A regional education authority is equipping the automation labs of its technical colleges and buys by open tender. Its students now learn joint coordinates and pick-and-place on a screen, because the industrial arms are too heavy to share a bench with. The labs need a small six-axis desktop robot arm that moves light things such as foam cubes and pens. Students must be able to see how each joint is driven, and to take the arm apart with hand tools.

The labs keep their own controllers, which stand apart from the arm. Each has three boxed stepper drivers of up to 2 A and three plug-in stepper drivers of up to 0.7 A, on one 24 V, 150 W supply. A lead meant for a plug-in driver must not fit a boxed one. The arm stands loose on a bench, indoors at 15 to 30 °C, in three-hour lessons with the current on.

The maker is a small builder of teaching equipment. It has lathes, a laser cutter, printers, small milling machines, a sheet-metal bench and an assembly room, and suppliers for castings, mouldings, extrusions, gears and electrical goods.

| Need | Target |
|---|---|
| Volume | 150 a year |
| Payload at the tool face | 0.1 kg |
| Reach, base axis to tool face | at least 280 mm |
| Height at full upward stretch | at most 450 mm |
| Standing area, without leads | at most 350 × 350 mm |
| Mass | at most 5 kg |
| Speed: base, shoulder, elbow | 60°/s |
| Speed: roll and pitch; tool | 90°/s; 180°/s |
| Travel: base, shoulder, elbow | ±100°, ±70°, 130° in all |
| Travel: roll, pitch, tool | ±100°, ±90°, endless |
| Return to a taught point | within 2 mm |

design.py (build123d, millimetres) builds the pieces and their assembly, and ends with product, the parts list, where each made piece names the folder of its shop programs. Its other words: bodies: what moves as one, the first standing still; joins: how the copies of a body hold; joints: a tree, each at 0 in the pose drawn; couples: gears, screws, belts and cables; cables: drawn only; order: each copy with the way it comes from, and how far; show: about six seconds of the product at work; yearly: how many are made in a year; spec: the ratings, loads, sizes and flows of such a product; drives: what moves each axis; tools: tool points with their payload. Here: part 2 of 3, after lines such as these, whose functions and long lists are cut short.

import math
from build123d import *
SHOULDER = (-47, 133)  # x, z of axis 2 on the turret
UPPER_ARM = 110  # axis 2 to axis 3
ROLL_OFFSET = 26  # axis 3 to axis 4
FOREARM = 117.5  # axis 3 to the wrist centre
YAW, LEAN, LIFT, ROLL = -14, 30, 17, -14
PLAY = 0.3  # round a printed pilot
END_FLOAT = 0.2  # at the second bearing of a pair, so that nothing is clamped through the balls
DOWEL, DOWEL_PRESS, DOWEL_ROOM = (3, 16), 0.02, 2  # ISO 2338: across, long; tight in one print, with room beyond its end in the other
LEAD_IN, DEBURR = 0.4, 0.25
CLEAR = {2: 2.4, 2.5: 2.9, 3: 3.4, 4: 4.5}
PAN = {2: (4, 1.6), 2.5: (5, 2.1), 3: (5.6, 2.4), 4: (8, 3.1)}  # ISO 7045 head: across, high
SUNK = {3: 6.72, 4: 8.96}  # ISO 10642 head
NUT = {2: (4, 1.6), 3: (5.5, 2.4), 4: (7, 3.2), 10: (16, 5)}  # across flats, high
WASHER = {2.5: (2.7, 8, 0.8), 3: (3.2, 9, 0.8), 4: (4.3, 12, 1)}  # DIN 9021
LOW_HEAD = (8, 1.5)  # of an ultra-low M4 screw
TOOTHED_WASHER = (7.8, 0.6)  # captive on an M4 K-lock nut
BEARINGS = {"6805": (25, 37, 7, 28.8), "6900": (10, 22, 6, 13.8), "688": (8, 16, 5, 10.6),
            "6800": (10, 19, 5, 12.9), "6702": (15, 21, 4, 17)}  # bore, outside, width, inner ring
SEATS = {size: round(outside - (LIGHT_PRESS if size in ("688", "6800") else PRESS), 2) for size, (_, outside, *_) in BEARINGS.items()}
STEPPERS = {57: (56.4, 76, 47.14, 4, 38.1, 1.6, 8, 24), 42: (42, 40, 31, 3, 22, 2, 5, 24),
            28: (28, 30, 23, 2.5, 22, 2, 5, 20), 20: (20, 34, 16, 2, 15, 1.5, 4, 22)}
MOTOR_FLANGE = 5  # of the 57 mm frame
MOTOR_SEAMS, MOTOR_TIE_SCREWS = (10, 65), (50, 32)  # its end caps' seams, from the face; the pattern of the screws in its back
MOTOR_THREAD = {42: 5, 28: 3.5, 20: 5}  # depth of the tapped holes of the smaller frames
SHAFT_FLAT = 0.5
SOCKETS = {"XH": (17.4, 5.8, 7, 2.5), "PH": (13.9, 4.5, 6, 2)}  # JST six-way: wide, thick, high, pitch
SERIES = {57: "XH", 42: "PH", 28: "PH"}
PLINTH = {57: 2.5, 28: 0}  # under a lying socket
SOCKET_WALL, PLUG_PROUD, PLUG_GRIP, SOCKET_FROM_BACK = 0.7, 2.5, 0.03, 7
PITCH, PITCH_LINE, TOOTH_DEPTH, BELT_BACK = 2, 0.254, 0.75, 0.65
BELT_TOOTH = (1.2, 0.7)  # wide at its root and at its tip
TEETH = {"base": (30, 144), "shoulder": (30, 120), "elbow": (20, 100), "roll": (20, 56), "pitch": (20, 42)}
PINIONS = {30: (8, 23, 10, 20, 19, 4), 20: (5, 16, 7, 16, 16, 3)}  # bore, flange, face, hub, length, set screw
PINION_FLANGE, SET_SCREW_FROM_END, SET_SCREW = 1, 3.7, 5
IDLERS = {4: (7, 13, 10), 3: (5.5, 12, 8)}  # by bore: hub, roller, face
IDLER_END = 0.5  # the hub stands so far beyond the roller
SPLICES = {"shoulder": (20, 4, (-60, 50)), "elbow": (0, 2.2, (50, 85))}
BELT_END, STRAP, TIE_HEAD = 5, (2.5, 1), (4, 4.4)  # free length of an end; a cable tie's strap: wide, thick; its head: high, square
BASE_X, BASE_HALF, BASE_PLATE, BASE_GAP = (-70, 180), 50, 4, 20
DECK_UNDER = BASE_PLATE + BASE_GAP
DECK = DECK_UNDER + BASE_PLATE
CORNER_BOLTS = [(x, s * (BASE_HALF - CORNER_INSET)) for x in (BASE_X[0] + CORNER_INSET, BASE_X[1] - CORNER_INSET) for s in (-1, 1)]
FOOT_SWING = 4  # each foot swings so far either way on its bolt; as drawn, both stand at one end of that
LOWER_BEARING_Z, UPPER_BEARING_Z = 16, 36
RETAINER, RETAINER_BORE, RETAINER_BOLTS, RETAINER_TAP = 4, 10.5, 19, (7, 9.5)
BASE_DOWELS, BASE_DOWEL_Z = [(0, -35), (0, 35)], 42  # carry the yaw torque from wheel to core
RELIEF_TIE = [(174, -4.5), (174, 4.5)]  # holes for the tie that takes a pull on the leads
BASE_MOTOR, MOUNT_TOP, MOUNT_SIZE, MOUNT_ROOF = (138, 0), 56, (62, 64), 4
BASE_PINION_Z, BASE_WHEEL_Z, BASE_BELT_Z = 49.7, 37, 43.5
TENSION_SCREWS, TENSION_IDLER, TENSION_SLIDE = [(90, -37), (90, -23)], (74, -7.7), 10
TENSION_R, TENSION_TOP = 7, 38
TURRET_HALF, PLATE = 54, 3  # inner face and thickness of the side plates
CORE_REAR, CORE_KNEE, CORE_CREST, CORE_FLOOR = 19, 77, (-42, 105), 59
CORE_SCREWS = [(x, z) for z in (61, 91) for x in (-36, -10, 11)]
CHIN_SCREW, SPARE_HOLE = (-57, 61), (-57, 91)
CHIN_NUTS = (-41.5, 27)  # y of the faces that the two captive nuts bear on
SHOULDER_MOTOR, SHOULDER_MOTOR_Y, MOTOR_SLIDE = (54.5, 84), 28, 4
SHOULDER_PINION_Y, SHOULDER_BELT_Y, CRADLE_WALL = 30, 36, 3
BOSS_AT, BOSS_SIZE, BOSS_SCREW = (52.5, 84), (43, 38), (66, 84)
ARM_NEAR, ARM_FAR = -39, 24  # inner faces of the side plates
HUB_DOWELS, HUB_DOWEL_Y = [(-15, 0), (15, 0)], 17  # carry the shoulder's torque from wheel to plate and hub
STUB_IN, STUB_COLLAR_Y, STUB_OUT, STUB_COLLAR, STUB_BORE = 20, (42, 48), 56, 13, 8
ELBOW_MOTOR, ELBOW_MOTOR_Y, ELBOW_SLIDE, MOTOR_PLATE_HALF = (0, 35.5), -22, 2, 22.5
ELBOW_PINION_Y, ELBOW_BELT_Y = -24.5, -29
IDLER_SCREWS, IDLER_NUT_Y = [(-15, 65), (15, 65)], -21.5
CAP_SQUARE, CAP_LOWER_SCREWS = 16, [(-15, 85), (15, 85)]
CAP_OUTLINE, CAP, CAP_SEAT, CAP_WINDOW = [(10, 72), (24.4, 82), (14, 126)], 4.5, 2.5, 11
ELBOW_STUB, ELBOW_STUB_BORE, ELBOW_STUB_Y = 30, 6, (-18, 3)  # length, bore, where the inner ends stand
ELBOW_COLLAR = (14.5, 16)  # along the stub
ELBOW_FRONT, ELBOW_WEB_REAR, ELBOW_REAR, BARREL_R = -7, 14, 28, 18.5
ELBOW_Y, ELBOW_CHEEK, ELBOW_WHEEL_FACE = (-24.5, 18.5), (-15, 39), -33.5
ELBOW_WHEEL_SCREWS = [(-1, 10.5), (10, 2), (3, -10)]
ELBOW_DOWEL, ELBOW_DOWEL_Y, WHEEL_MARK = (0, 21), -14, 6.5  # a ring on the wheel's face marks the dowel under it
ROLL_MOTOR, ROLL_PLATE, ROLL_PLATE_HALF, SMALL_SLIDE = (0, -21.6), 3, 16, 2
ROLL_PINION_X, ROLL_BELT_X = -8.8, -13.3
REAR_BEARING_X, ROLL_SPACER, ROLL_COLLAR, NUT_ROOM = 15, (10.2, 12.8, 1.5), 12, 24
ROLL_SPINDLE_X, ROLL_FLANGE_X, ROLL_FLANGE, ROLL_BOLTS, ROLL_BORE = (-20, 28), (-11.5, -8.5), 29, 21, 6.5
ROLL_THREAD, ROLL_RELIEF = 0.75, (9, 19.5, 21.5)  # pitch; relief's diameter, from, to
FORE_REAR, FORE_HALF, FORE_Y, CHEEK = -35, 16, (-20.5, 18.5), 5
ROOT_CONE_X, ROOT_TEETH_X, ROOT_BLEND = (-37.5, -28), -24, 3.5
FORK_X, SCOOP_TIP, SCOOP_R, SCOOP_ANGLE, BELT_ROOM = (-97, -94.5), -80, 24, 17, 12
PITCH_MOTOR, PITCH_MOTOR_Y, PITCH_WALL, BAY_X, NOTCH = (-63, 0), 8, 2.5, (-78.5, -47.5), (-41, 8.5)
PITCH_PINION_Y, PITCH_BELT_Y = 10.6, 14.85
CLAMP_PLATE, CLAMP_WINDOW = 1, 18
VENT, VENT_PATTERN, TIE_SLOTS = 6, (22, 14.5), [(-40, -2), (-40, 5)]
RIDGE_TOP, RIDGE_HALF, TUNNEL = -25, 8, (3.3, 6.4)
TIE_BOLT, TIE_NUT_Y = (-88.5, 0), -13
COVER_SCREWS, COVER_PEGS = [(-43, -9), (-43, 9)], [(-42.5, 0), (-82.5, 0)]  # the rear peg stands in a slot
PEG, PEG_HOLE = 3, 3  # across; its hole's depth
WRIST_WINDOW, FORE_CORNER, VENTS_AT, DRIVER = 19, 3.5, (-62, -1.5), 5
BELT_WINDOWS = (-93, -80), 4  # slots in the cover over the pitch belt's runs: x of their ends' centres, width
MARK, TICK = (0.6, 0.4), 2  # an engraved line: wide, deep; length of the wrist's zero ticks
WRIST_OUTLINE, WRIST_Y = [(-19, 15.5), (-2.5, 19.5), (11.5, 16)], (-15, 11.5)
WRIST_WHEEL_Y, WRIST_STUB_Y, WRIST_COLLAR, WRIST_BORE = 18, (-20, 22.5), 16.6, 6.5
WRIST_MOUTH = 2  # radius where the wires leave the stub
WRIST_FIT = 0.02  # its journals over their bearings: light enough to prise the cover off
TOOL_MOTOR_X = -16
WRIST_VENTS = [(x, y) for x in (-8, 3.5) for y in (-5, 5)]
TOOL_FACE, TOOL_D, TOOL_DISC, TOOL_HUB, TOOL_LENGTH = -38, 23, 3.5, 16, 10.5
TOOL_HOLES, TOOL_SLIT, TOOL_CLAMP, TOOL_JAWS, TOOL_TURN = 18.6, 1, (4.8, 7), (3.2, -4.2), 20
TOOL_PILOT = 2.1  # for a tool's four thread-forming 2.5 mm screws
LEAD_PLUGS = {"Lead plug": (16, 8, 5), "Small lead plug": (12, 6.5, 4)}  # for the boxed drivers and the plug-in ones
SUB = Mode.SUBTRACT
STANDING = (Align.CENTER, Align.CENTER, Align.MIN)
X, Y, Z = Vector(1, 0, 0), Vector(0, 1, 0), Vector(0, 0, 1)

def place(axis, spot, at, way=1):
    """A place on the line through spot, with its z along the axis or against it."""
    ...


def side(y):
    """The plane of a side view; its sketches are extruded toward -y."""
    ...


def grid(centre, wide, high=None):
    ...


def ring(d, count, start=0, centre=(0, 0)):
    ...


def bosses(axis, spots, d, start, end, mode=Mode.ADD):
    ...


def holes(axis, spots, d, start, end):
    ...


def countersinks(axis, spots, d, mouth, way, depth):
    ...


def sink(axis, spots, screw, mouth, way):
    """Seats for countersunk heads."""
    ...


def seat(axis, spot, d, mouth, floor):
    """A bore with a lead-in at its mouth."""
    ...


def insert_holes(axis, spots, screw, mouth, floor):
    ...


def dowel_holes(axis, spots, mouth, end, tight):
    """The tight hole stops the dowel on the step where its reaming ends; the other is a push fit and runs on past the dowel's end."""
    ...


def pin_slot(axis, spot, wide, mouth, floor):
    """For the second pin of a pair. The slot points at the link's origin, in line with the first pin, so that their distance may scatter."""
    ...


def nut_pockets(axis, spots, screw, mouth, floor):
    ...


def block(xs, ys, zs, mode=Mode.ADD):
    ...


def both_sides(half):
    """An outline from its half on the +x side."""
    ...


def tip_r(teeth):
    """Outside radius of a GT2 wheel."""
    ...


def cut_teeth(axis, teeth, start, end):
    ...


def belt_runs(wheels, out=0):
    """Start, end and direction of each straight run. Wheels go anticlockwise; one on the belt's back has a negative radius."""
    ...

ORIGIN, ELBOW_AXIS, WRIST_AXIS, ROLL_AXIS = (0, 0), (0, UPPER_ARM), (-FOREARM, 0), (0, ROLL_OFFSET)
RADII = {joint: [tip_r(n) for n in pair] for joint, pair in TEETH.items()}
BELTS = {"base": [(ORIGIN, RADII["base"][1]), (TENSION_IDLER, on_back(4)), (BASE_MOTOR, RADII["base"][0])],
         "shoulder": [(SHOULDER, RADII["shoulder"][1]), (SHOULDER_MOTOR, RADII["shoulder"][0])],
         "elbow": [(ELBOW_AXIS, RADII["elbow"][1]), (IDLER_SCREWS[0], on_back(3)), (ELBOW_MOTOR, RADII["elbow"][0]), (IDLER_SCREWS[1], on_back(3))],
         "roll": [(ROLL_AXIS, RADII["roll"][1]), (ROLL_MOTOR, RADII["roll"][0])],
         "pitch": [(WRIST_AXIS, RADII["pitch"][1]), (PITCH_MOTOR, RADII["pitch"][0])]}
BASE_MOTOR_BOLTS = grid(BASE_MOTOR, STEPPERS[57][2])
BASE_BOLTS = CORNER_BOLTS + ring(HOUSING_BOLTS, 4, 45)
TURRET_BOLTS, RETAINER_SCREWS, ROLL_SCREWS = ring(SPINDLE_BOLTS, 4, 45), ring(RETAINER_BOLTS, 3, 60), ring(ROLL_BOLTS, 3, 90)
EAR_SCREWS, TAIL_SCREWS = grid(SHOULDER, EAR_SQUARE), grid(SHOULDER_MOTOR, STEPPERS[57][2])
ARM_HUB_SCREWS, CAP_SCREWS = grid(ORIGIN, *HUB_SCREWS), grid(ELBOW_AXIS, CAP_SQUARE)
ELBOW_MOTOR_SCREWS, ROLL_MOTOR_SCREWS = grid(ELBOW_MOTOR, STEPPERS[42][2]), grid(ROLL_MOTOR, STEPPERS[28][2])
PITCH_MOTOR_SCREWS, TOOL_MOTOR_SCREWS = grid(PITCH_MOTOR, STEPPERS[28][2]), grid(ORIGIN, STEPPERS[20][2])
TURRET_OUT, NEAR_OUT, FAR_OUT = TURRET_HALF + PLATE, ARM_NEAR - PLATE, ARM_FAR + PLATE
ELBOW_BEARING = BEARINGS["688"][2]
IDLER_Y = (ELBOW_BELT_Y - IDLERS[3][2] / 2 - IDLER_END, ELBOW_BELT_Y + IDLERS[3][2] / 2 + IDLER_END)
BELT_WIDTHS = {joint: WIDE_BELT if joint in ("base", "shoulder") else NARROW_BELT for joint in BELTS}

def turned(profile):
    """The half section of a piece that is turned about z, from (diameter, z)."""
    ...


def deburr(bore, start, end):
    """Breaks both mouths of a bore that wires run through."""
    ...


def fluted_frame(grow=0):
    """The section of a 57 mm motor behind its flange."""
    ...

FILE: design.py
def make_elbow_wheel():
    r, inner, face = RADII["elbow"][1], ELBOW_Y[0], ELBOW_WHEEL_FACE
    near, far, collar_seat = ELBOW_BELT_Y - 3.2, ELBOW_BELT_Y + 3.5, ELBOW_STUB_Y[0] - ELBOW_COLLAR[0]
    with BuildPart() as wheel:
        with BuildSketch():
            Polygon((0, face), (r + 0.9, face), (r + 0.9, near - 0.9), (r, near), (r, far), (r + 1, far), (r + 1, inner), (0, inner), align=None)
        revolve(axis=Axis.Y)
        cut_teeth("y", TEETH["elbow"][1], near, far)
        seat("y", ORIGIN, BEARINGS["688"][0], collar_seat, inner)
        holes("y", [ORIGIN], BEARINGS["688"][3] + 1, face, collar_seat)
        holes("y", ELBOW_WHEEL_SCREWS, CLEAR[3], face, inner)
        sink("y", ELBOW_WHEEL_SCREWS, 3, face, 1)
        dowel_holes("y", [ELBOW_DOWEL], inner, ELBOW_DOWEL_Y - DOWEL[1], tight=False)
        with BuildSketch(side(face + MARK[1])):
            with Locations(ELBOW_DOWEL):
                Circle(WHEEL_MARK / 2)
                Circle(WHEEL_MARK / 2 - MARK[0], mode=SUB)
        extrude(amount=MARK[1], mode=SUB)
    return wheel.part


def make_roll_spindle():
    d, (start, end), (under, over), (relief, relief_from, relief_to), c = BEARINGS["6800"][0], ROLL_SPINDLE_X, ROLL_FLANGE_X, ROLL_RELIEF, LEAD_IN
    with BuildPart() as spindle:
        revolve(turned([(ROLL_BORE, start), (d - 2 * c, start), (d, start + c), (d, under), (ROLL_FLANGE, under), (ROLL_FLANGE, over), (ROLL_COLLAR, over),
                        (ROLL_COLLAR, ELBOW_FRONT), (d, ELBOW_FRONT), (d, relief_from), (relief, relief_from), (relief, relief_to), (d, relief_to),
                        (d, end - 0.5), (d - 1, end), (ROLL_BORE, end)]), Axis.Z)
        deburr(ROLL_BORE, start, end)
        holes("z", ROLL_SCREWS, CLEAR[3], under, over)
        sink("z", ROLL_SCREWS, 3, over, -1)
    return spindle.part


def make_roll_sleeve():
    """Stands between the two inner rings, so that the nut clamps a solid stack."""
    return make_ring(*ROLL_SPACER[:2], 0, REAR_BEARING_X - ELBOW_FRONT - BEARINGS["6800"][2], -DEBURR)


def make_roll_spacer():
    return make_ring(*ROLL_SPACER[:2], 0, ROLL_SPACER[2])


# Forearm
def forearm_outline():
    with BuildSketch() as outline:
        with Locations(((FORE_REAR - FOREARM) / 2, 0)):
            Rectangle(FOREARM + FORE_REAR, 2 * FORE_HALF)
        fillet(outline.vertices().group_by(Axis.X)[-1], FORE_CORNER)
        with Locations(WRIST_AXIS):
            Circle(FORE_HALF)
    return outline.sketch


def root_blend():
    """The cove from the forearm's round root into its body, cut off flush with the body's faces."""
    neck, front, rear = FORE_HALF + 0.5, FORE_REAR - FORE_CORNER, FORE_REAR + ROOT_BLEND
    with BuildPart() as blend:
        with BuildSketch():
            with BuildLine():
                cove = TangentArc((rear, neck), (FORE_REAR, neck + ROOT_BLEND), tangent=(-1, 0))
                Polyline(cove @ 1, (front, neck + ROOT_BLEND), (front, 0), (rear, 0), cove @ 0)
            make_face()
        revolve(axis=Axis.X)
        block((front, rear), FORE_Y, (-FORE_HALF, FORE_HALF), Mode.INTERSECT)
    return blend.part


def make_forearm():
    (near, far), r, root_end = FORE_Y, RADII["roll"][1], ROLL_FLANGE_X[1]
    (frame, _, _, screw, pilot, *_), width = STEPPERS[28], BEARINGS["6702"][2]
    inner, wall, bay = near + CHEEK, PITCH_MOTOR_Y + PITCH_WALL, frame / 2 + PLAY
    tilt = math.radians(SCOOP_ANGLE)
    with BuildPart() as arm:
        extrude(side(far) * forearm_outline(), far - near)
        fillet(arm.edges().group_by(Axis.Y)[0], 1.5)
        with BuildSketch():  # the root, which is the roll wheel too
            Polygon((ROOT_CONE_X[0], 0), (root_end, 0), (root_end, r - LEAD_IN), (root_end - LEAD_IN, r), (ROOT_CONE_X[1], r),
                    (ROOT_CONE_X[0], FORE_HALF - 0.2), align=None)
        revolve(axis=Axis.X)
        add(root_blend())
        cut_teeth("x", TEETH["roll"][1], ROOT_TEETH_X, root_end)
        with BuildSketch(Plane.YZ.offset(-FOREARM)):  # the ridge over the wires
            with BuildLine():
                crown = ThreePointArc((near, -RIDGE_HALF), (RIDGE_TOP, 0), (near, RIDGE_HALF))
                Line(crown @ 1, crown @ 0)
            make_face()
        extrude(amount=FOREARM + BAY_X[0])
        with BuildSketch(side(far)):  # the fork
            with BuildLine():
                throat = ThreePointArc((FORK_X[0], -FORE_HALF), (FORK_X[1], 0), (FORK_X[0], FORE_HALF))
                Polyline(throat @ 1, (-FOREARM - FORE_HALF, FORE_HALF), (-FOREARM - FORE_HALF, -FORE_HALF), throat @ 0)
            make_face()
        extrude(amount=far - inner, mode=SUB)
        for way in (-1, 1):  # scoops at the fork's throat
            with BuildSketch(Plane((SCOOP_TIP, (inner + far) / 2, way * FORE_HALF), x_dir=Y, z_dir=(-math.cos(tilt), 0, -way * math.sin(tilt)))):
                with Locations((0, -way * SCOOP_R)):
                    Circle(SCOOP_R)
            extrude(amount=SCOOP_TIP - FORK_X[0] + 1, both=True, mode=SUB)
        seat("y", WRIST_AXIS, SEATS["6702"], inner, inner - width)
        holes("y", [WRIST_AXIS], WRIST_WINDOW, inner, RIDGE_TOP)
        block((-FOREARM - WRIST_WINDOW / 2 - TICK, -FOREARM), (near, near + MARK[1]), (-MARK[0] / 2, MARK[0] / 2), SUB)
        with BuildSketch(Plane.YZ.offset(-FOREARM)):
            with Locations((near - TUNNEL[0] / 2 + 0.2, 0)):
                RectangleRounded(*TUNNEL, 1.2)
        extrude(amount=FOREARM + BAY_X[0], mode=SUB)
        block(BAY_X, (near, PITCH_MOTOR_Y), (-bay, bay), SUB)
        block((BAY_X[1], NOTCH[0]), (near, 5), (-NOTCH[1], NOTCH[1]), SUB)
        with BuildSketch(side(far)):  # the belt's chamber round a post
            for front, half in ((FORK_X[0], BELT_ROOM), (BAY_X[0], bay)):
                with Locations(((front + BAY_X[1]) / 2, 0)):
                    Rectangle(BAY_X[1] - front, 2 * half)
            SlotCenterPoint(((TIE_BOLT[0] + COVER_PEGS[1][0]) / 2, 0), TIE_BOLT, 8, mode=SUB)
        extrude(amount=far - wall, mode=SUB)
        with BuildSketch(side(wall)):  # the pitch motor slides to tension its belt
            with Locations(PITCH_MOTOR):
                SlotCenterToCenter(SMALL_SLIDE, pilot + PLAY)
            with Locations(*PITCH_MOTOR_SCREWS):
                SlotCenterToCenter(SMALL_SLIDE, CLEAR[screw])
        extrude(amount=PITCH_WALL, mode=SUB)
        holes("z", grid(VENTS_AT, *VENT_PATTERN) + [VENTS_AT], VENT, -FORE_HALF, FORE_HALF)
        with BuildSketch(Plane.XY.offset(-FORE_HALF)):
            with Locations(*TIE_SLOTS):
                SlotOverall(4, 2.4)
        extrude(amount=3, mode=SUB)
        nut_pockets("y", [TIE_BOLT], 3, RIDGE_TOP, TIE_NUT_Y)
        holes("y", [TIE_BOLT], CLEAR[3], TIE_NUT_Y, far)
        insert_holes("y", COVER_SCREWS, 3, far, far - 7)
        holes("y", COVER_PEGS[1:], PEG + PLAY, far, far - PEG_HOLE)
        pin_slot("y", COVER_PEGS[0], PEG + PLAY, far, far - PEG_HOLE)
        holes("x", [ORIGIN], ROLL_BORE + 1.5, NOTCH[0], root_end)
        seat("x", ORIGIN, ROLL_FLANGE + PLAY, root_end, ROLL_FLANGE_X[0])
        seat("x", ORIGIN, BEARINGS["6800"][0] + PLAY / 2, ROLL_FLANGE_X[0], ROLL_SPINDLE_X[0] - 0.5)
        insert_holes("x", ROLL_SCREWS, 3, ROLL_FLANGE_X[0], ROLL_FLANGE_X[0] - 7)
    return arm.part


def make_clamp_plate():
    """Spreads the load of the pitch motor's four screws over the slotted wall, and slides with them."""
    frame, _, square, screw, *_ = STEPPERS[28]
    with BuildPart() as plate:
        with BuildSketch():
            RectangleRounded(frame, frame, 2)
            Circle(CLAMP_WINDOW / 2, mode=SUB)
        extrude(amount=CLAMP_PLATE)
        holes("z", grid(ORIGIN, square), CLEAR[screw], 0, CLAMP_PLATE)
    return plate.part


def make_forearm_cover():
    inner, width = FORE_Y[1], BEARINGS["6702"][2]
    with BuildPart() as cover:
        extrude(side(inner + CHEEK) * forearm_outline(), CHEEK)
        chamfer(cover.edges().group_by(Axis.Y)[-1], 3.2)
        bosses("y", COVER_PEGS, PEG, inner - 2.5, inner)
        seat("y", WRIST_AXIS, SEATS["6702"], inner, inner + width)
        holes("y", [WRIST_AXIS], WRIST_WINDOW, inner, inner + CHEEK)
        holes("y", [PITCH_MOTOR], PINIONS[20][3] + SMALL_SLIDE + 1, inner, inner + CHEEK)
        holes("y", PITCH_MOTOR_SCREWS, DRIVER, inner, inner + CHEEK)
        holes("y", COVER_SCREWS + [TIE_BOLT], CLEAR[3], inner, inner + CHEEK)
        sink("y", COVER_SCREWS + [TIE_BOLT], 3, inner + CHEEK, -1)
        with BuildSketch(side(inner + CHEEK)):  # the belt's two runs show through these
            for start, _, along in belt_runs(BELTS["pitch"]):
                front, rear = [start + along * ((x - start.X) / along.X) for x in BELT_WINDOWS[0]]
                SlotCenterPoint((front + rear) * 0.5, front, BELT_WINDOWS[1])
        extrude(amount=CHEEK, mode=SUB)
    return cover.part


# Wrist and flange
def make_wrist_block():
    (near, far), (frame, _, _, screw, pilot, *_), journal = WRIST_Y, STEPPERS[20], BEARINGS["6702"][0]
    (front, _), (_, crest), (rear, _) = WRIST_OUTLINE
    room = frame / 2 + PLAY
    with BuildPart() as wrist:
        with BuildSketch(side(far)) as outline:
            Polygon(*WRIST_OUTLINE, *[(x, -z) for x, z in WRIST_OUTLINE[::-1]], align=None)
            fillet(outline.vertices().group_by(Axis.X)[1], 14)
            fillet(outline.vertices().group_by(Axis.X)[0], 1)
        extrude(amount=far - near)
        chamfer(wrist.edges().group_by(Axis.Y)[0], 0.8)
        bosses("y", [ORIGIN], 2 * RADII["pitch"][1], far, WRIST_WHEEL_Y)
        cut_teeth("y", TEETH["pitch"][1], far, WRIST_WHEEL_Y)
        bosses("y", [ORIGIN], WRIST_COLLAR, FORE_Y[0] + CHEEK, FORE_Y[1] - END_FLOAT)
        bosses("y", [ORIGIN], journal + WRIST_FIT, *WRIST_STUB_Y)
        for end in (0, -1):
            chamfer(wrist.edges().group_by(Axis.Y)[end], LEAD_IN)
        block((TOOL_MOTOR_X, rear + 3), (-room, room), (-room, room), SUB)
        seat("x", ORIGIN, pilot + PLAY, TOOL_MOTOR_X, front)
        holes("x", TOOL_MOTOR_SCREWS, CLEAR[screw], front, TOOL_MOTOR_X)
        holes("z", WRIST_VENTS, VENT, -crest, crest)
        holes("y", [ORIGIN], WRIST_BORE, WRIST_STUB_Y[0], 0)
        fillet(wrist.edges().group_by(Axis.Y)[0].sort_by(SortBy.RADIUS)[0], WRIST_MOUTH)
        block((-journal / 2, TICK - journal / 2), (WRIST_STUB_Y[0], WRIST_STUB_Y[0] + MARK[1]), (-MARK[0] / 2, MARK[0] / 2), SUB)
        block((0, rear), (-room - 2.6, 0), (-WRIST_BORE / 2 + 0.2, WRIST_BORE / 2 - 0.2), SUB)  # the leads' groove
    return wrist.part


def make_tool_flange():
    """Its face is z = 0. One screw draws the slit hub shut on the motor's shaft."""
    with BuildPart() as flange:
        bosses("z", [ORIGIN], TOOL_D, 0, TOOL_DISC)
        chamfer(flange.edges().filter_by(GeomType.CIRCLE), LEAD_IN)
        bosses("z", [ORIGIN], TOOL_HUB, TOOL_DISC, TOOL_LENGTH)
        seat("z", ORIGIN, STEPPERS[20][6], TOOL_LENGTH, 0)
        holes("z", ring(TOOL_HOLES, 4, 45), TOOL_PILOT, 0, TOOL_DISC)
        countersinks("z", ring(TOOL_HOLES, 4, 45), TOOL_PILOT + 2 * LEAD_IN, 0, 1, LEAD_IN)
        block((0, TOOL_D), (-TOOL_SLIT / 2, TOOL_SLIT / 2), (0, TOOL_LENGTH), SUB)
        holes("y", [TOOL_CLAMP], CLEAR[2], -TOOL_HUB, TOOL_HUB)
        holes("y", [TOOL_CLAMP], PAN[2][0] + 1, TOOL_JAWS[0], TOOL_HUB)
        nut_pockets("y", [TOOL_CLAMP], 2, -TOOL_HUB, TOOL_JAWS[1])
    return flange.part


# Bought parts
def make_stator(size):
    """The face is z = 0 and the shaft leaves toward +z."""
    frame, length, square, screw, pilot, pilot_high, shaft, _ = STEPPERS[size]
    screws, cap = grid(ORIGIN, square), frame / 5
    with BuildPart() as motor:
        if size == 57:
            with BuildSketch():
                RectangleRounded(frame, frame, 4)
            extrude(amount=-MOTOR_FLANGE)
            extrude(fluted_frame(), -length)
            for seam in MOTOR_SEAMS:
                extrude(Plane.XY.offset(-seam) * (fluted_frame(1) - fluted_frame(-MARK[1])), MARK[0], mode=SUB)
            holes("z", grid(ORIGIN, *MOTOR_TIE_SCREWS), 3.5, -length, 1.5 - length)
            wide, _, high, _ = SOCKETS[SERIES[size]]
            block((-wide / 2, wide / 2), (0, -frame / 2 - PLINTH[size]), (1 - length, 1 - length + high))
            holes("z", screws, 5, -MOTOR_FLANGE, 0)
            holes("z", [ORIGIN], shaft + 3, -length, 3 - length)
        else:
            for start, high, corner in ((0, cap, frame / 16), (cap, length - 2 * cap, frame / 8), (length - cap, cap, frame / 16)):
                with BuildSketch(Plane.XY.offset(-start)) as section:
                    Rectangle(frame, frame)
                    chamfer(section.vertices(), corner)
                extrude(amount=-high)
            holes("z", screws, screw, -MOTOR_THREAD[size], 0)
            holes("z", [ORIGIN], shaft + 2, -length, 1 - length)
        if size == 28:  # seats of its own four screws
            holes("z", screws, PAN[screw][0] + 0.6, -length, 1.6 - length)
            holes("z", screws, screw, -length, 12 - length)
        bosses("z", [ORIGIN], pilot, 0, pilot_high)
        holes("z", [ORIGIN], shaft + 0.1, -length, pilot_high)
    return motor.part


def make_rotor(size):
    _, length, _, _, _, pilot_high, shaft, shaft_length = STEPPERS[size]
    with BuildPart() as rotor:
        bosses("z", [ORIGIN], shaft, shaft / 2 - length - 1, shaft_length)
        chamfer(rotor.edges().filter_by(GeomType.CIRCLE), 0.3)
        if size > 20:
            block((shaft / 2 - SHAFT_FLAT, shaft), (-shaft, shaft), (pilot_high + 3, shaft_length), SUB)
    return rotor.part


def make_pinion(teeth):
    bore, flange, face, hub, length, screw = PINIONS[teeth]
    with BuildPart() as pinion:
        bosses("z", [ORIGIN], 2 * tip_r(teeth), 0, face + PINION_FLANGE)
        cut_teeth("z", teeth, 0, face + PINION_FLANGE)
        bosses("z", [ORIGIN], flange, 0, PINION_FLANGE)
        bosses("z", [ORIGIN], flange, face + PINION_FLANGE, face + 2 * PINION_FLANGE)
        bosses("z", [ORIGIN], hub, face + PINION_FLANGE, length)
        chamfer(pinion.edges().group_by(Axis.Z)[-1], 0.5)
        holes("z", [ORIGIN], bore, 0, length)
        for axis in "xy":
            holes(axis, [(0, length - SET_SCREW_FROM_END)], screw, 0, hub)
    return pinion.part


TOOTH = both_sides([(-BELT_TOOTH[0] / 2, 0), (-BELT_TOOTH[1] / 2, TOOTH_DEPTH)])
SPLICE = 2 * BELT_BACK + TOOTH_DEPTH  # two ends, tooth in tooth


def belt_loop(wheels, out, toothed):
    """The belt's back or its toothed side. The teeth that lie in the wheels' grooves are left off"""
    runs = belt_runs(wheels, out)
    with BuildSketch() as loop:
        with BuildLine():
            for k, (start, end, along) in enumerate(runs):
                left, points = Z.cross(along), [start]
                first, last = (1.5 + math.sqrt(2 * max(wheels[i % len(wheels)][1], 0) * TOOTH_DEPTH) for i in (k, k + 1))
                for n in range(int(((end - start).length - first - last) / PITCH) + 1 if toothed else 0):
                    middle = start + along * (first + n * PITCH)
                    points += [middle + along * a + left * b for a, b in TOOTH]
                Polyline(*points, end)
                TangentArc(end, runs[(k + 1) % len(runs)][0], tangent=along)
        make_face()
    return loop.sketch


def splice(joint):
    """Where a cut belt's ends leave its wheel, in the belt's plane."""
    centre, r = BELTS[joint][0]
    return Pos(*centre) * Rot(0, 0, SPLICES[joint][0]) * Pos(0, r + BELT_BACK)


def belt_ends(joint):
    """The two ends of a cut belt, standing up along y."""
    _, tie, leans = SPLICES[joint]
    fork = tie + TIE_HEAD[1] / 2 + BELT_BACK
    teeth = [(-b, k * PITCH + a) for k in range(1, BELT_END // PITCH + 1) for a, b in TOOTH]
    strip = [(BELT_BACK, 0), (0, 0), *teeth, (0, BELT_END), (BELT_BACK, BELT_END)]
    with BuildSketch() as ends:
        with Locations((0, fork)):
            Rectangle(SPLICE, fork + BELT_BACK / 2, align=(Align.CENTER, Align.MAX))
            Circle(SPLICE / 2)
        for way, lean in zip((-1, 1), leans):
            with Locations(Pos(0, fork) * Rot(0, 0, -lean)):
                Polygon(*[(way * (x + TOOTH_DEPTH / 2), y) for x, y in strip[::-way]], align=None)
    return ends.sketch


def make_belt(joint):
    half = BELT_WIDTHS[joint] / 2
    with BuildPart() as belt:
        extrude(belt_loop(BELTS[joint], BELT_BACK, False), half, both=True)
        extrude(belt_loop(BELTS[joint], 0, True), half, both=True, mode=SUB)
        if joint in SPLICES:
            extrude(splice(joint) * belt_ends(joint), half, both=True)
    return belt.part


def make_ring(bore, outside, start, end, edge=0):
    """A sleeve, a washer, an insert, or one ring of a bearing or an idler. edge: its chamfer, negative in the bore."""
    with BuildPart() as sleeve:
        bosses("z", [ORIGIN], outside, start, end)
        holes("z", [ORIGIN], bore, start, end)
        if edge:
            chamfer(sleeve.edges().filter_by(GeomType.CIRCLE).group_by(SortBy.RADIUS)[-1 if edge > 0 else 0], abs(edge))
    return sleeve.part


def make_inner_ring(size):
    bore, _, width, inner = BEARINGS[size]
    return make_ring(bore, inner, 0, width, -0.3)


def make_outer_ring(size):
    _, outside, width, inner = BEARINGS[size]
    return make_ring(inner + 0.2, outside, 0, width, 0.3)


def make_idler_hub(bore):
    hub, _, face = IDLERS[bore]
    return make_ring(bore + 0.1, hub, 0, face + 2 * IDLER_END)


def make_idler_roller(bore):
    hub, roller, face = IDLERS[bore]
    return make_ring(hub + 0.1, roller, IDLER_END, face + IDLER_END, 0.3)


def make_pan_screw(d, length):
    head, high = PAN[d]
    with BuildPart() as screw:
        bosses("z", [ORIGIN], head, 0, high)
        fillet(screw.edges().group_by(Axis.Z)[-1], 0.58 * high)
        bosses("z", [ORIGIN], d, -length, 0)
        chamfer(screw.edges().group_by(Axis.Z)[0], 0.12 * d)
        with BuildSketch(Plane.XY.offset(high)):
            Rectangle(head / 2, head / 8)
            Rectangle(head / 8, head / 2)
        extrude(amount=-0.6 * high, mode=SUB)
    return screw.part


def make_sunk_screw(d, length):
    with BuildPart() as screw:
        revolve(turned([(0, 0), (SUNK[d], 0), (d, (d - SUNK[d]) / 2), (d, 0.1 * d - length), (0.8 * d, -length), (0, -length)]), Axis.Z)
        with BuildSketch():
            RegularPolygon(0.32 * d, 6, major_radius=False)
        extrude(amount=-0.5 * d, mode=SUB)
    return screw.part


def make_low_screw(d, length):
    head, high = LOW_HEAD
    with BuildPart() as screw:
        bosses("z", [ORIGIN], head, 0, high)
        chamfer(screw.edges().group_by(Axis.Z)[-1], 0.4)
        bosses("z", [ORIGIN], d, -length, 0)
        chamfer(screw.edges().group_by(Axis.Z)[0], 0.12 * d)
        with BuildSketch(Plane.XY.offset(high)):
            RegularPolygon(d / 4, 6, major_radius=False)
        extrude(amount=-d / 2, mode=SUB)
    return screw.part


def make_dowel():
    with BuildPart() as dowel:
        bosses("z", [ORIGIN], DOWEL[0], 0, DOWEL[1])
        chamfer(dowel.edges().filter_by(GeomType.CIRCLE), 0.3)
    return dowel.part


def make_set_screw(d, length):
    with BuildPart() as screw:
        bosses("z", [ORIGIN], d, -length, 0)
        chamfer(screw.edges().group_by(Axis.Z)[0], 0.12 * d)
        with BuildSketch():
            RegularPolygon(d / 4, 6, major_radius=False)
        extrude(amount=-d / 2, mode=SUB)
    return screw.part


def make_nut(d):
    flats, high = NUT[d]
    with BuildPart() as nut:
        with BuildSketch():
            RegularPolygon(flats / 2, 6, major_radius=False, rotation=30)
        extrude(amount=high)
        revolve(turned([(d, 0), (flats, 0), (1.2 * flats, flats / 14), (1.2 * flats, high - flats / 14), (flats, high), (d, high)]), Axis.Z, mode=Mode.INTERSECT)
    return nut.part


def make_toothed_nut():
    """An M4 K-lock nut. Its washer's teeth bite into the motor's flange, so it needs no spanner in the flute."""
    outside, high = TOOTHED_WASHER
    with BuildPart() as nut:
        with BuildSketch():
            Circle(outside / 2)
            Circle(2, mode=SUB)
            with PolarLocations(outside / 2, 10):
                Rectangle(1.2, 0.8, mode=SUB)
        extrude(amount=high)
        add(Pos(0, 0, high) * make_nut(4))
    return nut.part


def make_plug(series):
    """Stands in its socket, with two ribs that key it."""
    wide, thick, high, _ = SOCKETS[series]
    with BuildPart() as plug:
        block((SOCKET_WALL - wide / 2, wide / 2 - SOCKET_WALL), (SOCKET_WALL - thick / 2, thick / 2 - SOCKET_WALL), (1, high))
        block((-wide / 2, wide / 2), (SOCKET_WALL - thick / 2, thick / 2), (high, high + PLUG_PROUD))
        for x in (-wide / 4, wide / 4):
            block((x - 0.5, x + 0.5), (0, thick / 2), (high / 2, high))
    return plug.part


def make_socket(series):
    wide, thick, high, _ = SOCKETS[series]
    with BuildPart() as socket:
        Box(wide, thick, high, align=STANDING)
        block((SOCKET_WALL - wide / 2, wide / 2 - SOCKET_WALL), (SOCKET_WALL + PLUG_GRIP - thick / 2, thick / 2 - SOCKET_WALL), (1, high), SUB)
        for x in (-wide / 4, wide / 4):
            block((x - 0.6, x + 0.6), (0, thick / 2), (high / 2, high), SUB)
    return socket.part


def make_lead_plug(name):
    length, wide, high = LEAD_PLUGS[name]
    with BuildPart() as plug:
        block((0, length), (-wide / 2, wide / 2), (0, high))
        fillet(plug.edges().filter_by(Axis.X), 1.2)
        block((length / 2, length), (-1, 1), (high, high + 1))
    return plug.part


def make_cable_tie(bundle):
    (wide, thick), (high, square) = STRAP, TIE_HEAD
    with BuildPart() as tie:
        Cylinder(bundle / 2 + thick, wide)
        with Locations(((bundle + high) / 2, 0)):
            Box(high, square, square)
        Cylinder(bundle / 2, square, mode=SUB)
    return tie.part


def make_belt_tie(joint):
    """Drawn tight round a belt's two ends, with its head toward -x."""
    (wide, thick), (high, square), belt = STRAP, TIE_HEAD, BELT_WIDTHS[joint]
    with BuildPart() as tie:
        with BuildSketch():
            RectangleRounded(SPLICE + 2 * thick, belt + 2 * thick, thick)
            Rectangle(SPLICE, belt, mode=SUB)
        extrude(amount=wide / 2, both=True)
        with Locations((-(SPLICE + high) / 2, 0)):
            Box(high, square, square)
    return tie.part


def make_relief_tie():
    """Goes down through the upper plate, round the wires in their duct, and up again."""
    (x, half), under, (wide, strap), (high, square) = RELIEF_TIE[1], BASE_PLATE + 1.2, STRAP, TIE_HEAD
    with BuildPart() as tie:
        with BuildSketch(Plane.YZ.offset(x)):
            with Locations((0, (under + DECK) / 2)):
                RectangleRounded(2 * half + strap, DECK - under + 2 * strap, 2 * strap)
                RectangleRounded(2 * half - strap, DECK - under, strap, mode=SUB)
        extrude(amount=wide / 2, both=True)
        with Locations((x, 0, DECK)):
            Box(square, square, high, align=STANDING)
    return tie.part


TURRET = Rot(0, 0, YAW)
ARM = TURRET * Pos(SHOULDER[0], 0, SHOULDER[1]) * Rot(0, LEAN, 0)
ELBOW = ARM * Pos(0, 0, UPPER_ARM) * Rot(0, LIFT, 0)
FORE = ELBOW * Pos(0, 0, ROLL_OFFSET) * Rot(ROLL, 0, 0)
WRIST = FORE * Pos(-FOREARM, 0, 0)
FRAMES = {"base": Location(), "turret": TURRET, "upper arm": ARM, "elbow": ELBOW, "forearm": FORE, "wrist": WRIST, "flange": WRIST}
HERE = Location()

places, bodies, joins, joints, couples, order, steps = {}, {body: [] for body in FRAMES}, [], [], [], [], []


def point(where, local=(0, 0, 0)):
    return [round(v, 3) for v in (where * Pos(local)).position]


def heading(where, local=Z):
    return [round(v, 6) for v in (where * Pos(Vector(local).normalized())).position - where.position]


def copy(piece, body, where=HERE):
    """Sets a copy of the piece on a body, at a place in that body's frame, and gives its name."""
    places.setdefault(piece, []).append(FRAMES[body] * where)
    bodies[body].append(f"{piece}-{len(places[piece])}")
    return bodies[body][-1]


def step(names, body, way, travel, where=HERE):
    steps.append({"put": names, **({"from": heading(FRAMES[body] * where, way), "travel": travel} if steps else {})})


def put(piece, body, way=Z, travel=60, where=HERE):
    name = copy(piece, body, where)
    step([name], body, way, travel)
    return name


def fasten(piece, body, axis, spots, at, way, travel=50):
    """Screws, nuts, washers or inserts that come in along the axis, from the side that way names."""
    names = [copy(piece, body, place(axis, spot, at, way)) for spot in spots]
    step(names, body, Z, travel, place(axis, ORIGIN, at, way))
    return names


def melt_in(screw, host, body, axis, spots, at, way, travel=8, kind=""):
    joins.extend([name, host, "press"] for name in fasten(f"Insert M{screw}{kind}", body, axis, spots, at, way, travel))


def washered(screw, length, body, axis, spots, at, way, travel=50):
    fasten(f"Washer M{screw}", body, axis, spots, at, way, travel)
    fasten(f"Pan screw M{screw}x{length}", body, axis, spots, at + way * WASHER[screw][2], way, travel)


def dowels(host, body, axis, spots, floor, way):
    joins.extend([name, host, "press"] for name in fasten("Dowel 3x16", body, axis, spots, floor, way, 20))


def group(name):
    """What was put together since the last group is set aside under this name."""
    order.append({"group": name, "steps": steps[:]})
    steps.clear()


def bearing(size, host, outer_body, inner_body, axis, spot, floor, way, journal=None, travel=12):
    """The outer ring is pressed into the host; the inner ring is pushed onto its journal, so that the joint comes apart again."""
    where = place(axis, spot, floor, way)
    outer = copy(f"Bearing {size} outer ring", outer_body, where)
    inner = copy(f"Bearing {size} inner ring", inner_body, FRAMES[inner_body].inverse() * FRAMES[outer_body] * where)
    step([outer, inner], outer_body, Z, travel, where)
    joins.append([outer, host, "press"])
    if journal:  # no nut or retainer clamps this ring; on the steel stubs it has no interference and its balls hold it to the collar
        joins.append([inner, journal, "press"])


def spinner(name, body, where):
    """A body that turns freely on a link: a rotor or an idler."""
    FRAMES[name], bodies[name] = FRAMES[body], []
    joints.append({"name": name, "type": "hinge", "on": body, "moves": name, "at": point(FRAMES[body] * where), "axis": heading(FRAMES[body] * where)})
    return name


motors, sockets = {}, {}

def stepper(joint, size, body, where, socket=None, rotor=None):
    """A motor with its socket and plug. socket: the socket's place on the motor."""
    rotor = rotor or spinner(f"{joint} rotor", body, where)
    unit = [copy(f"Stepper {size} stator", body, where), copy(f"Stepper {size} rotor", rotor, where)]
    motors[joint] = unit[:]
    if socket:
        sockets[joint] = (body, where * socket, SERIES[size])
        unit.append(copy(f"Stepper {size} socket", body, where * socket))
    step(unit, body, -Z, 80, where)
    if size == 28:
        screws = [copy("Pan screw M2.5x8", body, where * place("z", spot, 1.6 - STEPPERS[28][1], -1)) for spot in grid(ORIGIN, STEPPERS[28][2])]
        step(screws, body, -Z, 12, where)
    if socket:
        plug = copy(f"Plug {sockets[joint][2]}", body, where * socket)
        step([plug], body, Z, 8, where * socket)
        joins.append([plug, unit[2], "press"])  # a friction latch that a finger pulls


def side_socket(size):
    """An upright socket on the motor's side, near its back."""
    frame, length, *_ = STEPPERS[size]
    return place("x", (0, SOCKET_FROM_BACK - length), frame / 2)


def lying_socket(size, turn, way):
    """A socket that lies along the motor's side, and opens toward the face or toward the back."""
    (frame, length, *_), (_, thick, high, _) = STEPPERS[size], SOCKETS[SERIES[size]]
    return Rot(0, 0, turn) * place("z", (0, frame / 2 + PLINTH[size] + thick / 2), 1 - length + (high + PLUG_PROUD) * (way < 0), way)


pinions = {}


def pinion(joint, where, belt=None):
    """belt: the body and place of an endless belt that goes onto the shaft with the pinion."""
    teeth, rotor = TEETH[joint][0], f"{joint} rotor"
    bore, _, _, _, length, screw = PINIONS[teeth]
    pinions[joint] = copy(f"Pinion {teeth}T", rotor, where)
    if belt:
        before = steps[:]
        steps[:] = [{"put": [pinions[joint]]}]
        loop_belt(joint, *belt)
        group(f"{joint} pinion")
        steps.extend(before)
    step([f"@{joint} pinion" if belt else pinions[joint]], rotor, Z, 30, where)
    for axis, flat in (("x", SHAFT_FLAT), ("y", 0)):  # one screw on the flat, one on the round, both with threadlocker
        seated = where * place(axis, (0, length - SET_SCREW_FROM_END), bore / 2 - flat + SET_SCREW)
        step([copy(f"Set screw M{screw}x{SET_SCREW}", rotor, seated)], rotor, Z, 10, seated)


def idler(name, bore, body, where, way):
    roller = copy(f"Idler {bore} roller", spinner(name, body, where), where)
    step([copy(f"Idler {bore} hub", body, where), roller], body, way, 30)
    return roller


belts = {}


def loop_belt(joint, body, where):
    """An endless belt is looped over its pinion while its other end is free; then it and the wheel slide together along their axis."""
    belts[joint] = copy(f"{joint.capitalize()} belt", body, where)
    steps.append({"put": [belts[joint]], "in_place": "wound"})


def thread_belt(joint, body, y):
    """A cut belt is threaded through the frame and round its pinion, and its ends are tied together on the wheel."""
    belts[joint] = copy(f"{joint.capitalize()} belt", body, side(y).location)
    tie = copy(f"{joint.capitalize()} belt tie", body, side(y).location * splice(joint) * place("y", ORIGIN, SPLICES[joint][1]))
    steps.extend([{"put": [belts[joint]], "in_place": "threaded"}, {"put": [tie], "in_place": "tied"}])
    joins.append([tie, belts[joint], "tie"])


def couple(joint, wheel, idlers=()):
    couples.append({"follows": f"{joint} rotor", "drive": joint, "between": [pinions[joint], wheel], "belt": belts[joint]})
    couples.extend({"follows": follower, "drive": joint, "between": [roller, wheel], "belt": belts[joint], "crossed": True} for follower, roller in idlers)


# Tool flange and wrist
TOOL = place("x", ORIGIN, TOOL_FACE) * Rot(0, 0, 180 + TOOL_TURN)
flange = put("Tool flange", "flange", where=TOOL)
for piece, where in (("Pan screw M2x12", place("y", TOOL_CLAMP, TOOL_JAWS[0])), ("Nut M2", place("y", TOOL_CLAMP, TOOL_JAWS[1], -1))):
    step([copy(piece, "flange", TOOL * where)], "flange", Z, 20, TOOL * where)
group("tool flange")

wrist = put("Wrist block", "wrist")
stepper("flange", 20, "wrist", place("x", ORIGIN, TOOL_MOTOR_X, -1), rotor="flange")
fasten("Pan screw M2x6", "wrist", "x", TOOL_MOTOR_SCREWS, WRIST_OUTLINE[0][0], -1)
step(["@tool flange"], "wrist", -X, 20)
joins.append([flange, motors["flange"][1], "clamp"])
group("wrist")

# Forearm
cover = put("Forearm cover", "forearm")
bearing("6702", cover, "forearm", "wrist", "y", WRIST_AXIS, FORE_Y[1] + BEARINGS["6702"][2], -1, wrist)
group("forearm cover")

stepper("pitch", 28, "forearm", place("y", PITCH_MOTOR, PITCH_MOTOR_Y), lying_socket(28, -90, 1))
group("pitch motor")

forearm = put("Forearm", "forearm")
melt_in(3, forearm, "forearm", "y", COVER_SCREWS, FORE_Y[1], 1)
melt_in(3, forearm, "forearm", "x", ROLL_SCREWS, ROLL_FLANGE_X[0], 1)
bearing("6702", forearm, "forearm", "wrist", "y", WRIST_AXIS, FORE_Y[0] + CHEEK - BEARINGS["6702"][2], 1, wrist, 45)
put("Roll spindle", "forearm", X, 30, place("x", ORIGIN, 0))
fasten("Sunk screw M3x8", "forearm", "x", ROLL_SCREWS, ROLL_FLANGE_X[1], 1)
step(["@pitch motor"], "forearm", -Y, 60)
fasten("Clamp plate", "forearm", "y", [PITCH_MOTOR], PITCH_MOTOR_Y + PITCH_WALL, 1)
fasten("Pan screw M2.5x6", "forearm", "y", PITCH_MOTOR_SCREWS, PITCH_MOTOR_Y + PITCH_WALL + CLAMP_PLATE, 1)
step(["@wrist"], "forearm", Y, 50)
pinion("pitch", place("y", PITCH_MOTOR, PITCH_PINION_Y), belt=("forearm", side(PITCH_BELT_Y).location))
couple("pitch", wrist)
step(["@forearm cover"], "forearm", Y, 20)
fasten("Nut M3", "forearm", "y", [TIE_BOLT], TIE_NUT_Y, -1)
fasten("Sunk screw M3x40", "forearm", "y", [TIE_BOLT], FORE_Y[1] + CHEEK, 1)
fasten("Sunk screw M3x10", "forearm", "y", COVER_SCREWS, FORE_Y[1] + CHEEK, 1)
group("forearm")

# Elbow
stepper("roll", 28, "elbow", place("x", ROLL_MOTOR, ELBOW_FRONT + ROLL_PLATE, -1), lying_socket(28, 180, -1))
pinion("roll", place("x", ROLL_MOTOR, ROLL_PINION_X, -1))
group("roll motor")

elbow = put("Elbow block", "elbow")
melt_in(3, elbow, "elbow", "y", ELBOW_WHEEL_SCREWS, ELBOW_Y[0], -1)
dowels(elbow, "elbow", "y", [ELBOW_DOWEL], ELBOW_DOWEL_Y, -1)
bearing("6800", elbow, "elbow", "forearm", "x", ROLL_AXIS, ELBOW_FRONT + BEARINGS["6800"][2], -1)
elbow_wheel = put("Elbow wheel", "elbow", -Y, 30)
elbow_stubs = {way: put("Elbow stub", "elbow", Y * way, 30, place("y", ORIGIN, y, way)) for way, y in zip((-1, 1), ELBOW_STUB_Y)}
joins += [[stub, elbow, "press"] for stub in elbow_stubs.values()] + [[elbow_stubs[-1], elbow_wheel, "press"]]
fasten("Sunk screw M3x14", "elbow", "y", ELBOW_WHEEL_SCREWS, ELBOW_WHEEL_FACE, -1)
step(["@roll motor"], "elbow", X, 60)
washered(2.5, 6, "elbow", "x", ROLL_MOTOR_SCREWS, ELBOW_FRONT, -1)
loop_belt("roll", "elbow", Plane.YZ.offset(ROLL_BELT_X).location)
step(["@forearm"], "elbow", -X, 70)
couple("roll", forearm)
fasten("Roll sleeve", "forearm", "x", [ORIGIN], ELBOW_FRONT + BEARINGS["6800"][2], 1)
bearing("6800", elbow, "elbow", "forearm", "x", ROLL_AXIS, REAR_BEARING_X, 1, travel=20)
fasten("Roll spacer", "forearm", "x", [ORIGIN], REAR_BEARING_X + BEARINGS["6800"][2], 1)
fasten("Thin nut M10", "forearm", "x", [ORIGIN], REAR_BEARING_X + BEARINGS["6800"][2] + ROLL_SPACER[2], 1)  # with threadlocker
group("elbow")

# Upper arm. Each elbow bearing is in its block first, and backs the wall while the inserts are melted in beside it.
for name, where, face, way in (("far", Pos(0, ARM_FAR - ELBOW_BEARING, 0), ARM_FAR, 1), ("near", Pos(0, ARM_NEAR + ELBOW_BEARING, 0) * Rot(0, 0, 180), ARM_NEAR, -1)):
    holder = put("Elbow bearing block", "upper arm", where=where)
    bearing("688", holder, "upper arm", "elbow", "y", ELBOW_AXIS, face - way * ELBOW_BEARING, way, elbow_stubs[way])
    melt_in(3, holder, "upper arm", "y", CAP_SCREWS, face, way)
    group(f"{name} elbow bearing")

bridge = put("Arm bridge", "upper arm")
melt_in(3, bridge, "upper arm", "y", IDLER_SCREWS + CAP_LOWER_SCREWS, ARM_FAR, 1)
melt_in(3, bridge, "upper arm", "y", CAP_LOWER_SCREWS, ARM_NEAR, -1)
step([copy("Nut M3", "upper arm", place("y", spot, IDLER_NUT_Y)) for spot in IDLER_SCREWS], "upper arm", -Z, 15)
group("arm bridge")

arm_hub = put("Arm hub", "upper arm")
melt_in(3, arm_hub, "upper arm", "y", ARM_HUB_SCREWS, ARM_FAR, 1)
melt_in(3, arm_hub, "upper arm", "y", ARM_HUB_SCREWS, ARM_NEAR, -1)
stubs = {-1: put("Shoulder stub", "upper arm", -Y, 30, place("y", ORIGIN, 0, -1))}
dowels(arm_hub, "upper arm", "y", HUB_DOWELS, HUB_DOWEL_Y, 1)
group("arm hub")

shoulder_wheel = put("Shoulder wheel", "upper arm")
stubs[1] = put("Shoulder stub", "upper arm", Y, 30, place("y", ORIGIN, 0))
joins += [[stubs[-1], arm_hub, "press"], [stubs[1], shoulder_wheel, "press"]]
group("shoulder wheel")

stepper("elbow", 42, "upper arm", place("y", ELBOW_MOTOR, ELBOW_MOTOR_Y, -1), side_socket(42))
pinion("elbow", place("y", ELBOW_MOTOR, ELBOW_PINION_Y, -1))
put("Motor plate", "upper arm", -Y, 30)
group("elbow motor")

step(["@elbow"], "upper arm", Z, 0)
step(["@far elbow bearing"], "upper arm", Y, 20)
step(["@near elbow bearing"], "upper arm", -Y, 20)
step(["@arm bridge"], "upper arm", -Z, 50)
put("Far arm plate", "upper arm", Y, 20)
put("Far cap", "upper arm", Y, 20, Pos(0, FAR_OUT, 0) * Rot(0, 0, 180))
fasten("Pan screw M3x10", "upper arm", "y", CAP_SCREWS + CAP_LOWER_SCREWS, FAR_OUT + CAP_SEAT, 1)
washered(3, 8, "upper arm", "y", IDLER_SCREWS, FAR_OUT, 1)
step(["@arm hub"], "upper arm", -Y, 80)
step(["@shoulder wheel"], "upper arm", Y, 20)
fasten("Sunk screw M3x25", "upper arm", "y", ARM_HUB_SCREWS, STUB_COLLAR_Y[0], 1)
step(["@elbow motor"], "upper arm", -Y, 70)
put("Near arm plate", "upper arm", -Y, 30)
fasten("Pan screw M3x8", "upper arm", "y", ARM_HUB_SCREWS, NEAR_OUT, -1)
washered(3, 25, "upper arm", "y", ELBOW_MOTOR_SCREWS, NEAR_OUT, -1)
put("Near cap", "upper arm", -Y, 20, Pos(0, NEAR_OUT, 0))
fasten("Pan screw M3x10", "upper arm", "y", CAP_SCREWS + CAP_LOWER_SCREWS, NEAR_OUT - CAP_SEAT, -1)
elbow_idlers = []
for name, spot, way in zip(("front idler", "rear idler"), IDLER_SCREWS, (-X, X)):  # each is held in its bay while its axle goes in
    elbow_idlers.append((name, idler(name, 3, "upper arm", place("y", spot, IDLER_Y[0]), way)))
    washered(3, 25, "upper arm", "y", [spot], NEAR_OUT, -1)
thread_belt("elbow", "upper arm", ELBOW_BELT_Y)
couple("elbow", elbow_wheel, elbow_idlers)
group("upper arm")

# Turret
for name, way in (("Near", -1), ("Far", 1)):
    holder = put(f"{name} shoulder block", "turret")
    melt_in(3, holder, "turret", "y", EAR_SCREWS, way * TURRET_HALF, way)
    bearing("6900", holder, "turret", "upper arm", "y", SHOULDER, way * STUB_COLLAR_Y[1], way, stubs[way])
    group(f"{name.lower()} shoulder bearing")
step(["@upper arm"], "turret", Z, 0)
step(["@near shoulder bearing"], "turret", -Y, 20)
step(["@far shoulder bearing"], "turret", Y, 20)
group("arm")

core = put("Turret core", "turret")
for way, nut_y in zip((-1, 1), CHIN_NUTS):
    melt_in(4, core, "turret", "y", CORE_SCREWS, way * TURRET_HALF, way)
    put("Nut M4", "turret", -X, 20, place("y", CHIN_SCREW, nut_y, -way) * Rot(0, 0, 90))
group("turret core")

stepper("shoulder", 57, "turret", place("y", SHOULDER_MOTOR, SHOULDER_MOTOR_Y), lying_socket(57, 180, 1))
pinion("shoulder", place("y", SHOULDER_MOTOR, SHOULDER_PINION_Y))
put("Motor cradle", "turret", Y, 40)
put("Turret plate", "turret", Y, 20, Pos(0, TURRET_HALF, 0))
washered(4, 40, "turret", "y", TAIL_SCREWS, TURRET_OUT, 1)
fasten("Toothed nut M4", "turret", "y", TAIL_SCREWS, SHOULDER_MOTOR_Y - MOTOR_FLANGE, -1, 90)
group("shoulder motor")

tail = put("Tail block", "turret")
melt_in(4, tail, "turret", "y", TAIL_SCREWS, -TURRET_HALF, -1)
melt_in(4, tail, "turret", "y", [BOSS_SCREW], -TURRET_HALF, -1, kind=" short")
group("tail block")

# Base
housing = put("Bearing housing", "base")
bearing("6805", housing, "base", "turret", "z", ORIGIN, UPPER_BEARING_Z, 1)
put("Base spindle", "turret", Z, 40)
put("Base sleeve", "turret", -Z, 40)
bearing("6805", housing, "base", "turret", "z", ORIGIN, LOWER_BEARING_Z + BEARINGS["6805"][2], -1, travel=25)
put("Retainer", "turret", -Z, 20)
fasten("Sunk screw M3x10", "turret", "z", RETAINER_SCREWS, LOWER_BEARING_Z - RETAINER, -1)  # with threadlocker
group("base bearing")

base_wheel = put("Base wheel", "turret")
dowels(base_wheel, "turret", "z", BASE_DOWELS, BASE_DOWEL_Z, 1)
group("base wheel")

stepper("base", 57, "base", place("z", BASE_MOTOR, MOUNT_TOP, -1) * Rot(0, 0, 90), lying_socket(57, 180, 1))
pinion("base", place("z", BASE_MOTOR, BASE_PINION_Z, -1) * Rot(0, 0, 90))
put("Motor mount", "base", -Z, 40)
loop_belt("base", "base", Pos(0, 0, BASE_BELT_Z))
group("base motor")

put("Tension slide", "base")
fasten("Nut M4", "base", "z", [TENSION_IDLER], DECK + 2 + NUT[4][1], -1)
couple("base", base_wheel, [("base idler", idler("base idler", 4, "base", place("z", TENSION_IDLER, TENSION_TOP), Z))])
fasten("Low screw M4x20", "base", "z", [TENSION_IDLER], TENSION_TOP + IDLERS[4][2] + 2 * IDLER_END, 1)  # the turret's tail passes 2.5 over its head
group("tensioner")

put("Lower plate", "base")
step(["@base bearing"], "base", Z, 20)
put("Rear block", "base")
fasten("Nut M4", "base", "z", BASE_MOTOR_BOLTS + TENSION_SCREWS, DECK_UNDER - NUT[4][1], 1)
put("Near foot", "base", where=Pos(*CORNER_BOLTS[0]) * Rot(0, 0, FOOT_SWING))
put("Far foot", "base", where=Pos(*CORNER_BOLTS[1]) * Rot(0, 0, FOOT_SWING))
put("Upper plate", "base", where=Pos(0, 0, DECK_UNDER))
fasten("Sunk screw M4x35", "base", "z", BASE_BOLTS, 0, -1)
fasten("Washer M4", "base", "z", BASE_BOLTS, DECK, 1)
fasten("Nut M4", "base", "z", BASE_BOLTS, DECK + WASHER[4][2], 1)
step(["@base wheel"], "turret", Z, 30)
step(["@base motor"], "base", Z, 40)
fasten("Pan screw M4x45", "base", "z", BASE_MOTOR_BOLTS, MOUNT_TOP + MOTOR_FLANGE, 1, 130)
step(["@tensioner"], "base", -Y, 60)
washered(4, 20, "base", "z", TENSION_SCREWS, TENSION_TOP, 1)

# The turret on the base, and the arm in the turret
step(["@turret core"], "turret", Z, 30)
washered(4, 16, "turret", "z", TURRET_BOLTS, CORE_FLOOR, 1, 80)
step(["@arm"], "turret", Z, 60)
step(["@shoulder motor"], "turret", Y, 130)
washered(4, 10, "turret", "y", CORE_SCREWS, TURRET_OUT, 1)
washered(4, 35, "turret", "y", [CHIN_SCREW], TURRET_OUT, 1)
fasten("Pan screw M3x8", "turret", "y", EAR_SCREWS, TURRET_OUT, 1)
thread_belt("shoulder", "turret", SHOULDER_BELT_Y)
couple("shoulder", shoulder_wheel)
step(["@tail block"], "turret", -Y, 30)
put("Turret plate", "turret", -Y, 20, Pos(0, -TURRET_OUT, 0))
washered(4, 10, "turret", "y", CORE_SCREWS + TAIL_SCREWS, -TURRET_OUT, -1)
washered(4, 20, "turret", "y", [CHIN_SCREW], -TURRET_OUT, -1)
fasten("Pan screw M3x8", "turret", "y", EAR_SCREWS, -TURRET_OUT, -1)
put("Boss", "turret", -Y, 20)
washered(4, 8, "turret", "y", [BOSS_SCREW], -TURRET_OUT, -1)

# Wiring. The controller stands in a box of its own and is left out; the six motor leads end in plugs behind the base.
#   Motor rail: 24 V, 6.3 A from an enclosed 150 W supply, through a 6.3 A fuse and a relay that no controller is yet known to have.
#     When the latching stop button or a loss of the 24 V drops it, it must cut all drivers and short the shoulder and elbow windings,
#     so that the arm sinks slowly.
#   Logic rail: 5 V, 0.5 A from USB, for the controller only. The arm has no brakes, encoders, sensors or fans.
#   Base motor:     boxed driver 1, set to 0.9 A; four AWG 22 wires straight down the motor's back.
#   Shoulder motor: boxed driver 2, set to 0.9 A; four AWG 22 wires through the base spindle.
#   Elbow motor:    boxed driver 3, set to 1 A; four AWG 26 wires through the shoulder stub too.
#   Roll motor:     plug-in driver 4, set to 0.55 A; four AWG 26 wires through the far elbow stub too.
#   Pitch motor:    plug-in driver 5, set to 0.55 A; four AWG 26 wires through the roll spindle too.
#   Flange motor:   plug-in driver 6, set to 0.3 A; four AWG 26 wires through the wrist stub too.
#   The three wrist leads have smaller plugs, which fit no boxed driver once the lab has wired the arm's six keyed sockets to its drivers.
#   Those sockets come loose with the arm and are left out here.
# Every axis is crossed on its centre line, so the wires only twist. A station is: body, point, direction, across the four wires, spacing.
MOTOR_ROWS = ["flange", "pitch", "roll", "elbow", "shoulder", "base"]
TIE = ("turret", (-39.5, -64, 131.5), (1, 0.05, -0.3), (-0.3, 0, -1), 1)
HANK = ("base", (229, -15, 24), (1, -0.2, 0.1), -Y, 1.1)
TRUNK = {
    "flange": [("wrist", (15.5, -10, 0), (-1, -0.6, 0), Z, 1), ("wrist", (9.5, -11.6, 0), -X, Z, 1), ("wrist", (4.4, -11.6, 0), -X, Z, 1), ("wrist", (0, -16, 0), -Y, Z, 1),
               ("forearm", (-FOREARM + 5.5, -21.6, 0), X, Z, 1), ("forearm", (-82, -22.4, 0), (1, -0.05, 0), Z, 1), ("forearm", (-62, -23.8, 0), X, Z, 1.3),
               ("forearm", (-46.6, -24, 0), X, Z, 1.2), ("forearm", (-42.2, -19.6, 0), Y, Z, 1.1), ("forearm", (-42.2, -5.2, 0), Y, Z, 1), ("forearm", (-37.8, -0.8, 0), X, Z, 1)],
    "pitch": [("forearm", (-30, 0, 0), X, Z, 1), ("forearm", (-18, 0, 0), X, Z, 1), ("elbow", (27.5, 0, ROLL_OFFSET), X, Z, 1), ("elbow", (34.5, -1, 19), (0, -0.3, -1), X, 1),
              ("elbow", (34, -6, 9.5), (-0.1, -0.3, -1), X, 1)],
    "roll": [("elbow", (26, -7, 2), -X, -Z, 1), ("elbow", (7, -7, 0), -X, -Z, 1), ("elbow", (0, 0, 0), Y, -Z, 1), ("elbow", (0, 5, 0), Y, -Z, 1),
             ("upper arm", (0, 32.5, UPPER_ARM), Y, X, 1), ("upper arm", (0, 39, 103.5), -Z, X, 1), ("upper arm", (0, 34.5, 74), (0, -0.25, -1), X, 1),
             ("upper arm", (0, 21, 38), -Z, X, 1), ("upper arm", (0, 21, 16.5), -Z, X, 1), ("upper arm", (0, 14.5, 10), -Y, X, 1)],
    "elbow": [("upper arm", (0, -17, 0), -Y, X, 1), ("upper arm", (0, -21, 0), -Y, X, 1), ("turret", (SHOULDER[0], -56, SHOULDER[1]), -Y, -Z, 1), TIE,
              ("turret", (-18, -62, 122), (1, 0.1, -0.45), (-0.45, 0, -1), 1.5), ("turret", (3, -61, 118), X, -Z, 1.7), ("turret", (20, -59.5, 118.2), (1, 0.2, 0), -Z, 1.2),
              ("turret", (32, -49, 117.6), Y, -Z, 1), ("turret", (30, -36, 117.6), (-0.5, 1, -0.1), -Z, 1), ("turret", (21, -26, 113.5), (-1, 1, -0.5), (0.25, -0.25, -1), 1)],
    "shoulder": [("turret", (6, -11, 105), (-0.6, 1, -1), (0.4, -0.6, -1), 1.1), ("turret", (0, 0, 82), -Z, -Y, 1.1), ("turret", (0, 0, 58), -Z, -Y, 1.1),
                 ("base", (-1, 0, 16.4), -Z, -Y, 1.05), ("base", (7.4, 0, 7.6), X, -Y, 1.05), ("base", (100, 0, 8.8), X, -Y, 1.1), ("base", (183, 0, 8.8), X, -Y, 1.1)],
    "base": [HANK]}
# From each motor's plug to the trunk
BRANCHES = {"flange": [], "pitch": [("forearm", (-45.7, -6, 0), Y, Z, 1.3), ("forearm", (-39, 0.8, 0), X, Z, 1)],
            "roll": [("elbow", (34, 6, -5.5), (1, 1, 1), (0.7, -0.5, -0.2), 1), ("elbow", (37.5, 4, 6), (-0.3, -1, 0.5), (-0.5, -0.5, 1), 1)],
            "elbow": [("upper arm", (38, 9, 27), (0, -0.3, -1), X, 1.2), ("upper arm", (24, 3, 8), (-1, -0.3, -0.4), (0.4, 0, -1), 1), ("upper arm", (6, -6, -1), (-0.7, -1, -0.1), (1, -0.7, 0), 1)],
            "shoulder": [("turret", (47, -23, 117), (-1, 0.9, 0), (0.9, 1, 0), 1.3), ("turret", (26, -16, 115), (-1, 0.2, -0.2), (0.2, 1, 0), 1)],
            "base": [("base", (176, 12, 75), (0.15, 0, -1), Y, 1), ("base", (198, -4, 33), (1, -0.6, -0.3), Y, 1)]}
# Behind the hank's tie each lead makes a loop to its plug on the table: the loop's crest, the plug's place and its heading
TAILS = {"flange": ((260, -18, 13), (277, -25), -25), "pitch": ((256, -24, 20), (262, -39), -90), "roll": ((276, -18, 24), (299, -17), -10),
         "elbow": ((250, -30, 28), (241, -41), -150), "shoulder": ((272, -17, 36), (304, -6), 10), "base": ((256, -12, 43), (296, 6), 25)}
